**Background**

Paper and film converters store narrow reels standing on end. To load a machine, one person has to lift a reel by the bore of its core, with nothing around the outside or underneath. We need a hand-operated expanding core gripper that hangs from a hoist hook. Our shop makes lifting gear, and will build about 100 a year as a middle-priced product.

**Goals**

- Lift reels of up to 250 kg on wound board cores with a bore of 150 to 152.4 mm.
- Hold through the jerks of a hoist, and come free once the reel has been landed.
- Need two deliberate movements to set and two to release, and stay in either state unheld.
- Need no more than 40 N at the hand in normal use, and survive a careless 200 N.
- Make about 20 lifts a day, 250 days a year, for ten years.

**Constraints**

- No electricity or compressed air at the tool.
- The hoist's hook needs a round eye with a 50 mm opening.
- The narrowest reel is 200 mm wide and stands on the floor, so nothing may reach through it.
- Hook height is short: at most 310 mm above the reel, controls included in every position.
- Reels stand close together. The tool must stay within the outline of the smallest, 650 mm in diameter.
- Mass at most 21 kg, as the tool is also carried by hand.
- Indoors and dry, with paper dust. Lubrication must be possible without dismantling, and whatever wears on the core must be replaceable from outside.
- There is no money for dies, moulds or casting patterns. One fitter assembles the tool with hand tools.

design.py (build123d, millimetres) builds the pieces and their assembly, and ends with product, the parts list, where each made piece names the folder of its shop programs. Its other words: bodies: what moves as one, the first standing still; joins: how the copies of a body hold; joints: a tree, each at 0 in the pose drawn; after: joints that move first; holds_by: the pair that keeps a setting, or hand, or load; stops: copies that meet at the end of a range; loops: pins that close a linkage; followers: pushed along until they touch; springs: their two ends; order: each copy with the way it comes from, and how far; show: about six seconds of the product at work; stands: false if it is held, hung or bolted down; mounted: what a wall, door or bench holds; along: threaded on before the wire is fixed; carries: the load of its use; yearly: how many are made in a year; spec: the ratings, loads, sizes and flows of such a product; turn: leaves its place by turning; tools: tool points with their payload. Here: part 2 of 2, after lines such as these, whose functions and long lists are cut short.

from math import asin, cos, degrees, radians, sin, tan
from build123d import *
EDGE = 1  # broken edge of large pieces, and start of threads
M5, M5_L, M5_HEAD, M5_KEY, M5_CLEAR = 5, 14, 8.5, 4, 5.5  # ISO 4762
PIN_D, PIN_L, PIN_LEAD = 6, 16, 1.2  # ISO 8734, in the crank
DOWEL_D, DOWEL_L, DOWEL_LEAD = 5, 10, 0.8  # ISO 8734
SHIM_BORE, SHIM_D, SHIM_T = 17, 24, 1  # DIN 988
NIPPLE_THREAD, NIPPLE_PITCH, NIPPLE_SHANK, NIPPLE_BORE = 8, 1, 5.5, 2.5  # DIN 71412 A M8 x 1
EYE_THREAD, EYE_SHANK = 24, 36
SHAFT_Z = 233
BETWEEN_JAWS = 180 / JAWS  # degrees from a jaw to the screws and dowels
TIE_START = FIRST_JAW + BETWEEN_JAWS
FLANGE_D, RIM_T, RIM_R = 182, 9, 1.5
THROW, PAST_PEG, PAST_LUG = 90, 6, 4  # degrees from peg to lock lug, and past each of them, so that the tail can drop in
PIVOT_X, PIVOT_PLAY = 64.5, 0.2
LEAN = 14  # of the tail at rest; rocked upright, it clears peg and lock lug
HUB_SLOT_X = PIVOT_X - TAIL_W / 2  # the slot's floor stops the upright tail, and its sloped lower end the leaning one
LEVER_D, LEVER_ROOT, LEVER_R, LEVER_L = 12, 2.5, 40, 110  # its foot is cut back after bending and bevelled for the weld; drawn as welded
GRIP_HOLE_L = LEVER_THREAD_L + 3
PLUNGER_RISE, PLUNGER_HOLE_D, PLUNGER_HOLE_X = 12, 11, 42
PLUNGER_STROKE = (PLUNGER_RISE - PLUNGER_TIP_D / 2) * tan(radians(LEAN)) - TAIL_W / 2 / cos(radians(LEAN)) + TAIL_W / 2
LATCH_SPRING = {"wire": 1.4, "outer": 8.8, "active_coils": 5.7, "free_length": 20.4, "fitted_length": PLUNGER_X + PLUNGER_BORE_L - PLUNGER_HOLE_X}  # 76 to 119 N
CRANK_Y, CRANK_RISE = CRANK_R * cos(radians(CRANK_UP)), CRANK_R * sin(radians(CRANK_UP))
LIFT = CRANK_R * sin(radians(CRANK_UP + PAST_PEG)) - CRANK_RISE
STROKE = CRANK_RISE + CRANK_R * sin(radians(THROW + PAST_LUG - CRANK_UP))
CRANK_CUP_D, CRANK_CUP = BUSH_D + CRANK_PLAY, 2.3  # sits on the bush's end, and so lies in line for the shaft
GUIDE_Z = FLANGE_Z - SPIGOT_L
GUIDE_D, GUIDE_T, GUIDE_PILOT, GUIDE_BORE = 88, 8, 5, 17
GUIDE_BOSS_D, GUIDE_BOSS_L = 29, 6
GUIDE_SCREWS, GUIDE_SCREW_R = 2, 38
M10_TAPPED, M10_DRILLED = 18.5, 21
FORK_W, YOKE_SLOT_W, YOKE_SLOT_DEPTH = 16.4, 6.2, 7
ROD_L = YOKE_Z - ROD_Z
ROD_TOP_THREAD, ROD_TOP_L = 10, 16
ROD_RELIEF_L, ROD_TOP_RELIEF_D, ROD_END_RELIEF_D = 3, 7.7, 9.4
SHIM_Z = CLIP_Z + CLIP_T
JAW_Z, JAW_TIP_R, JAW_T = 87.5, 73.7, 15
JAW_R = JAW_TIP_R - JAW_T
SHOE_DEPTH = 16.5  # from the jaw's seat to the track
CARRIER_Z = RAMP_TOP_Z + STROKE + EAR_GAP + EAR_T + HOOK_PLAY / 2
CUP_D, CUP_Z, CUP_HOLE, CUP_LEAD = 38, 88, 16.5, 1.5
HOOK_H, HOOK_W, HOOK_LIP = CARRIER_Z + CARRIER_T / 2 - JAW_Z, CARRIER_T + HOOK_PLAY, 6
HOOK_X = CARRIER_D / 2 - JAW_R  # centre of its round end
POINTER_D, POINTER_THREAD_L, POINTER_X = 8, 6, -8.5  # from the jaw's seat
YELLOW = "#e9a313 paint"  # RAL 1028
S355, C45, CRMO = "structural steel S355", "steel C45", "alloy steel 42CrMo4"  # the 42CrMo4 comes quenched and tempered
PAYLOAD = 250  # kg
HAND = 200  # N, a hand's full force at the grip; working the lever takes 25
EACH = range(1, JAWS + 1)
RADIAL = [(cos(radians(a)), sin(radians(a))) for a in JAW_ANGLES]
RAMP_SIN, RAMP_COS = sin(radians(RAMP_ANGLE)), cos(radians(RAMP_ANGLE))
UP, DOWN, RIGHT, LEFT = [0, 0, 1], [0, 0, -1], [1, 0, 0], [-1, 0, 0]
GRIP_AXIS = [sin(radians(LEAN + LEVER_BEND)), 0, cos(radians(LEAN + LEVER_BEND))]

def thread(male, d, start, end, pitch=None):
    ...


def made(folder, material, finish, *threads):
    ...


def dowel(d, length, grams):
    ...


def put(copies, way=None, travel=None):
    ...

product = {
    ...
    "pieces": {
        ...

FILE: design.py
        "Jaw": made("jaw", CRMO, "blackened steel"),
        "Pointer": made("pointer", S355, "#c1121c paint", thread(True, M5, (0, 0, -POINTER_THREAD_L), (0, 0, 0))),
        "Carrier": made("carrier", C45, "blackened steel"),
        "Rod": made("rod", C45, "oiled steel", thread(True, ROD_TOP_THREAD, (0, 0, ROD_L + ROD_RELIEF_L), (0, 0, ROD_L + ROD_TOP_L))),
        "Yoke": made("yoke", CRMO, "blackened steel", thread(False, ROD_TOP_THREAD, (0, 0, 0), (0, 0, M10_TAPPED))),
        "Crank": made("crank", CRMO, "blackened steel"),
        "Cross shaft": made("cross_shaft", C45, YELLOW),
        "Collar": made("collar", S355, YELLOW),
        "Tail": made("tail", S355, YELLOW),
        "Lever": made("lever", S355, YELLOW),
        "Plunger": made("plunger", CRMO, "blackened steel"),
        "Setting spring": made("setting_spring", "spring steel", "oiled spring steel"),
        "Latch spring": made("latch_spring", "spring steel", "oiled spring steel"),
        "Lever spring": made("lever_spring", "spring steel", "oiled spring steel"),
        "Lock lug": made("lock_lug", S355, YELLOW),
        "Eye": {"bought": "eye bolt DIN580 M24, 1800 kg, steel C15E, unplated", "material": "forged steel C15E", "finish": YELLOW, "grams": 809,
                "threads": [thread(True, EYE_THREAD, (0, 0, -EYE_SHANK), (0, 0, 0))]},
        "Grip": {"bought": "cylindrical handle 26 x 80, tapped M12", "material": "bakelite", "finish": "black plastic", "grams": 45,
                 "threads": [thread(False, LEVER_D, (0, 0, 0), (0, 0, GRIP_HOLE_L))]},
        "Bush": {"bought": "sintered bronze bush 16 x 22 x 12", "material": "sintered bronze SINT-A50, oil-soaked", "finish": "bronze", "grams": 14},
        "Shaft washer": {"bought": "ISO7089 M16", "finish": YELLOW},  # bought plain, and painted on the rim only
        "Buffer": {"bought": "polyurethane buffer ring 17 x 32 x 6, 90 Shore A", "material": "TPU", "finish": "black rubber", "grams": 4},
        "Shim ring": {"bought": "shim ring 17 x 24 x 1, steel, DIN 988", "material": "steel strip, cold rolled", "finish": "oiled steel", "grams": 1.769},
        "Grease nipple": {"bought": "grease nipple M8x1, DIN 71412 A, straight", "material": "zinc steel", "finish": "zinc steel", "grams": 4.4,
                          "threads": [thread(True, NIPPLE_THREAD, (0, 0, -NIPPLE_SHANK), (0, 0, 0), NIPPLE_PITCH)]},
        "E-clip": {"bought": "DIN6799 12"},
        "Nut washer": {"bought": "ISO7089 M12"},
        "Lock nut": {"bought": "ISO7040 M12"},
        "Jaw screw": {"bought": "ISO4762 M5x14", "finish": "zinc steel"},
        "Guide screw": {"bought": "ISO4762 M5x14", "finish": "zinc steel"},
        "Nose screw": {"bought": "ISO4762 M6x20", "finish": "zinc steel"},
        "Tie screw": {"bought": "ISO4762 M8x120", "finish": "zinc steel"},
        "Cross pin": {"bought": "slotted spring pin ISO 8752 4 x 24, heavy duty, 11.24 kN", "material": "spring steel", "finish": "oiled spring steel", "grams": 1.4},
        "Pivot pin": {"bought": "slotted spring pin DIN 1481 5 x 36, heavy duty, 17.54 kN", "material": "spring steel", "finish": "oiled spring steel", "grams": 3.3},
        "Crank pin": dowel(PIN_D, PIN_L, 3.55),
        "Dowel": dowel(DOWEL_D, DOWEL_L, 1.5),
    },
    "bodies": {
        "frame": ["Flange-1", "Neck-1", "Sleeve-1"],
        "shaft": ["Cross shaft-1", "Crank-1", "Crank pin-1", "Collar-1", "Cross pin-1", "Pivot pin-1", "Latch spring-1",
                  "Shaft washer-1", "Shaft washer-2", "Shaft washer-3"],
        "lever": ["Tail-1", "Lever-1", "Grip-1"],
        "plunger": ["Plunger-1"],
        "rod": ["Rod-1", "Yoke-1", "E-clip-1", "Shim ring-1", "Nut washer-1", "Lock nut-1"],
        "carrier": ["Carrier-1"],
        **{f"jaw {k}": [f"Shoe-{k}", f"Jaw-{k}", f"Jaw screw-{2 * k - 1}", f"Jaw screw-{2 * k}", *(["Pointer-1"] if k == 1 else [])] for k in EACH},
    },
    "joins": [
        ["Neck-1", "Flange-1", "weld"], ["Peg-1", "Neck-1", "weld"], ["Lock lug-1", "Neck-1", "weld"],
        ["Eye-1", "Neck-1", "weld"],  # MAG, all round; the eye is screwed home first
        ["Lever-1", "Tail-1", "weld"],  # MAG, a butt weld through the whole section
        ["Bush-1", "Neck-1", "press"], ["Bush-2", "Neck-1", "press"], ["Bush-3", "Rod guide-1", "press"], ["Buffer-1", "Rod guide-1", "press"],
        ["Dowel-1", "Sleeve-1", "press"], ["Dowel-2", "Sleeve-1", "press"], ["Crank pin-1", "Crank-1", "press"], ["Pivot pin-1", "Cross shaft-1", "press"],
        ["Cross pin-1", "Collar-1", "press"], ["Cross pin-1", "Cross shaft-1", "press"],
        # Screwed in with a threadlocker that lets go for service
        ["Grip-1", "Lever-1", "glue"], ["Rod-1", "Yoke-1", "glue"], ["Pointer-1", "Shoe-1", "glue"],
        *[[f"Guide screw-{k + 1}", "Flange-1", "glue"] for k in range(GUIDE_SCREWS)],
        *[[f"Tie screw-{k}", "Flange-1", "glue"] for k in EACH],
        *[[f"Nose screw-{k}", "Ramp body-1", "glue"] for k in EACH],
        *[[f"Jaw screw-{n}", f"Shoe-{k}", "glue"] for k in EACH for n in (2 * k - 1, 2 * k)],
    ],
    "joints": [
        {"name": "throw", "type": "hinge", "on": "frame", "moves": "shaft", "at": [0, 0, SHAFT_Z], "axis": RIGHT, "range": [-PAST_PEG, THROW + PAST_LUG],
         "after": {"latch": LEAN, "lag": 0}, "holds_by": ["Tail-1", "Peg-1"]},  # the peg holds it open at 0, and the lock lug shut at THROW, in any core
        {"name": "latch", "type": "hinge", "on": "shaft", "moves": "lever", "at": [PIVOT_X, 0, SHAFT_Z], "axis": [0, -1, 0], "range": [0, LEAN],
         "holds_by": "hand"},  # the plunger's spring and the lever's weight bring it back
        {"name": "plunger", "type": "slide", "on": "shaft", "moves": "plunger", "at": [HUB_SLOT_X, 0, SHAFT_Z + PLUNGER_RISE], "axis": LEFT, "range": [0, PLUNGER_STROKE]},
        {"name": "rod", "type": "slide", "on": "frame", "moves": "rod", "at": [0, 0, GUIDE_Z], "axis": DOWN, "range": [-LIFT, STROKE]},
        # The core holds the carrier back while the rod runs on, so the lever neither hammers the jaws in nor blocks their tightening.
        {"name": "lag", "type": "slide", "on": "rod", "moves": "carrier", "at": [0, 0, CUP_Z], "axis": UP, "range": [0, STROKE],
         "after": {"latch": LEAN, "throw": THROW + PAST_LUG}, "holds_by": "load"},
        *[{"name": f"jaw {k}", "type": "slide", "on": "frame", "moves": f"jaw {k}", "at": [(JAW_R - SHOE_DEPTH) * x, (JAW_R - SHOE_DEPTH) * y, JAW_Z],
           "axis": [RAMP_SIN * x, RAMP_SIN * y, -RAMP_COS], "range": [-LIFT / RAMP_COS, STROKE / RAMP_COS]} for k, (x, y) in zip(EACH, RADIAL)],
    ],
    "loops": [
        {"between": ["rod", "shaft"], "type": "slot", "at": [0, -CRANK_Y, SHAFT_Z + CRANK_RISE], "axis": RIGHT, "along": [0, 1, 0]},
        *[{"between": [f"jaw {k}", "carrier"], "type": "slot", "at": [(JAW_R + HOOK_X - EDGE) * x, (JAW_R + HOOK_X - EDGE) * y, JAW_Z + HOOK_H],
           "axis": [-y, x, 0], "along": [x, y, 0]} for k, (x, y) in zip(EACH, RADIAL)],
    ],
    "followers": [{"joint": "plunger", "between": ["Plunger-1", "Tail-1"], "toward": -1}],
    "stops": [
        {"joint": "throw", "at": -PAST_PEG, "between": ["Yoke-1", "Cross shaft-1"]},
        {"joint": "throw", "at": THROW + PAST_LUG, "between": ["Yoke-1", "Buffer-1"]},
        {"joint": "latch", "at": 0, "between": ["Tail-1", "Cross shaft-1"]},
        {"joint": "latch", "at": LEAN, "between": ["Tail-1", "Cross shaft-1"]},
        {"joint": "lag", "at": 0, "between": ["Carrier-1", "Nut washer-1"]},
    ],
    "springs": [
        {"copy": "Setting spring-1", "from": ["carrier", [0, 0, CUP_Z]], "to": ["frame", [0, 0, GUIDE_Z - GUIDE_T]]},
        {"copy": "Lever spring-1", "from": ["rod", [0, 0, SHIM_Z + SHIM_T]], "to": ["frame", [0, 0, GUIDE_Z - GUIDE_T - GUIDE_BOSS_L]]},
        {"copy": "Latch spring-1", "from": ["shaft", [PLUNGER_HOLE_X, 0, SHAFT_Z + PLUNGER_RISE]],
         "to": ["plunger", [PLUNGER_HOLE_X + LATCH_SPRING["fitted_length"], 0, SHAFT_Z + PLUNGER_RISE]]},
    ],
    "order": [
        {"group": "head", "steps": [
            put("Flange-1"), put("Neck-1", UP, 20), put("Peg-1", RIGHT, 12), put("Lock lug-1", RIGHT, 20), put("Eye-1", UP, 45),  # then reamed and painted
            put("Bush-1", RIGHT, 20), put("Bush-2", LEFT, 20),
            {"group": "crank set", "steps": [put("Crank-1"), put("Crank pin-1", RIGHT, 15)]},
            {"put": ["@crank set"], "path": [[CRANK_CUP + 1, 0, 0], [0, 0, -110]]},  # the head lies lever side up, and the crank is laid on the lower bush
            {"group": "shaft set", "steps": [put("Cross shaft-1"), put("Shaft washer-1", LEFT, 100), put("Shaft washer-2", LEFT, 100)]},
            put("@shaft set", RIGHT, 100), put("Shaft washer-3", LEFT, 25), put("Collar-1", LEFT, 20), put("Cross pin-1", UP, 35),
            {"group": "yoke set", "steps": [put("Yoke-1"), put("Rod-1", DOWN, 20)]},
            {"put": ["@yoke set"], "path": [[YOKE_SLOT_DEPTH, 0, 0], [0, 0, -110]]},  # fed up beside the crank, then lowered onto its pin
            {"group": "guide set", "steps": [put("Rod guide-1"), put("Bush-3", UP, 20), put("Buffer-1", UP, 10)]},
            put("@guide set", DOWN, 125), put([f"Guide screw-{k + 1}" for k in range(GUIDE_SCREWS)], DOWN, 50),
            put("Lever spring-1", DOWN, 100), put("Shim ring-1", DOWN, 75), put("E-clip-1", LEFT, 25),
        ]},
        put("Ramp body-1"), put([f"Grease nipple-{k}" for k in EACH], DOWN, 50),
        *[put(f"Shoe-{k}", [-RAMP_SIN * x, -RAMP_SIN * y, RAMP_COS], 45) for k, (x, y) in zip(EACH, RADIAL)],  # greased, and slid down onto their ears
        {**put("Carrier-1", UP, 75), "turn": {"at": [0, 0, CARRIER_Z], "axis": UP, "angle": BETWEEN_JAWS}},
        {"group": "sleeve set", "steps": [
            put("Sleeve-1"), put("Dowel-1", [cos(radians(TIE_START)), sin(radians(TIE_START)), 0], 15), put("Dowel-2", UP, 15)]},
        put("@sleeve set", UP, 140), put("Setting spring-1", UP, 90),
        put("@head", UP, 120), put([f"Tie screw-{k}" for k in EACH], DOWN, 160),
        put("Nut washer-1", DOWN, 85), put("Lock nut-1", DOWN, 85),
        put("Nose plate-1", DOWN, 15), put([f"Nose screw-{k}" for k in EACH], DOWN, 40),
        *[step for k, (x, y) in zip(EACH, RADIAL) for step in (put(f"Jaw-{k}", [x, y, 0], 25), put([f"Jaw screw-{2 * k - 1}", f"Jaw screw-{2 * k}"], [x, y, 0], 30))],
        put("Pointer-1", UP, 70),  # through the flange's slot
        put("Latch spring-1", RIGHT, 35), put("Plunger-1", RIGHT, 35),
        {"group": "lever set", "steps": [put("Tail-1"), put("Lever-1", UP, 10), put("Grip-1", GRIP_AXIS, 30)]},
        put("@lever set", RIGHT, 30), put("Pivot pin-1", [0, -1, 0], 45),
    ],
    "show": [
        {"move": {"latch": LEAN}, "seconds": 0.6}, {"move": {"throw": THROW + PAST_LUG, "lag": 0}, "seconds": 1.6}, {"move": {"latch": 0}, "seconds": 0.8},
        {"move": {"latch": LEAN}, "seconds": 0.8}, {"move": {"throw": -PAST_PEG, "lag": 0}, "seconds": 1.6}, {"move": {"latch": 0}, "seconds": 0.5},
        {"move": {"throw": 0, "lag": 0}, "seconds": 0.3},
    ],
    "tools": [{"on": "Ramp body-1", "at": [0, 0, JAW_Z - STROKE], "payload_kg": PAYLOAD}],  # the reel hangs on five jaws, which bear on the ramp body
    "carries": [{"on": [f"Jaw-{k}" for k in EACH], "newtons": round(PAYLOAD * 9.81)}],  # they carry it only when out against a core
    "stands": False,  # it hangs in use; set down, it stands on its nose up to a tilt of 25 degrees
    "mounted": ["Eye-1"],  # hangs on the hoist's hook
    "spec": {
        "grams": 19000,
        "size": [314, FLANGE_D, 418],
        "work": [{"drive": "throw", "by": "hand", "out": "jaw 1", "travel": 26, "newtons": 100}],  # in use the spring sets the jaws and the hand lifts them
        "loads": [{"joint": "throw", "newtons": HAND}, {"joint": "latch", "newtons": HAND}],
    },
}
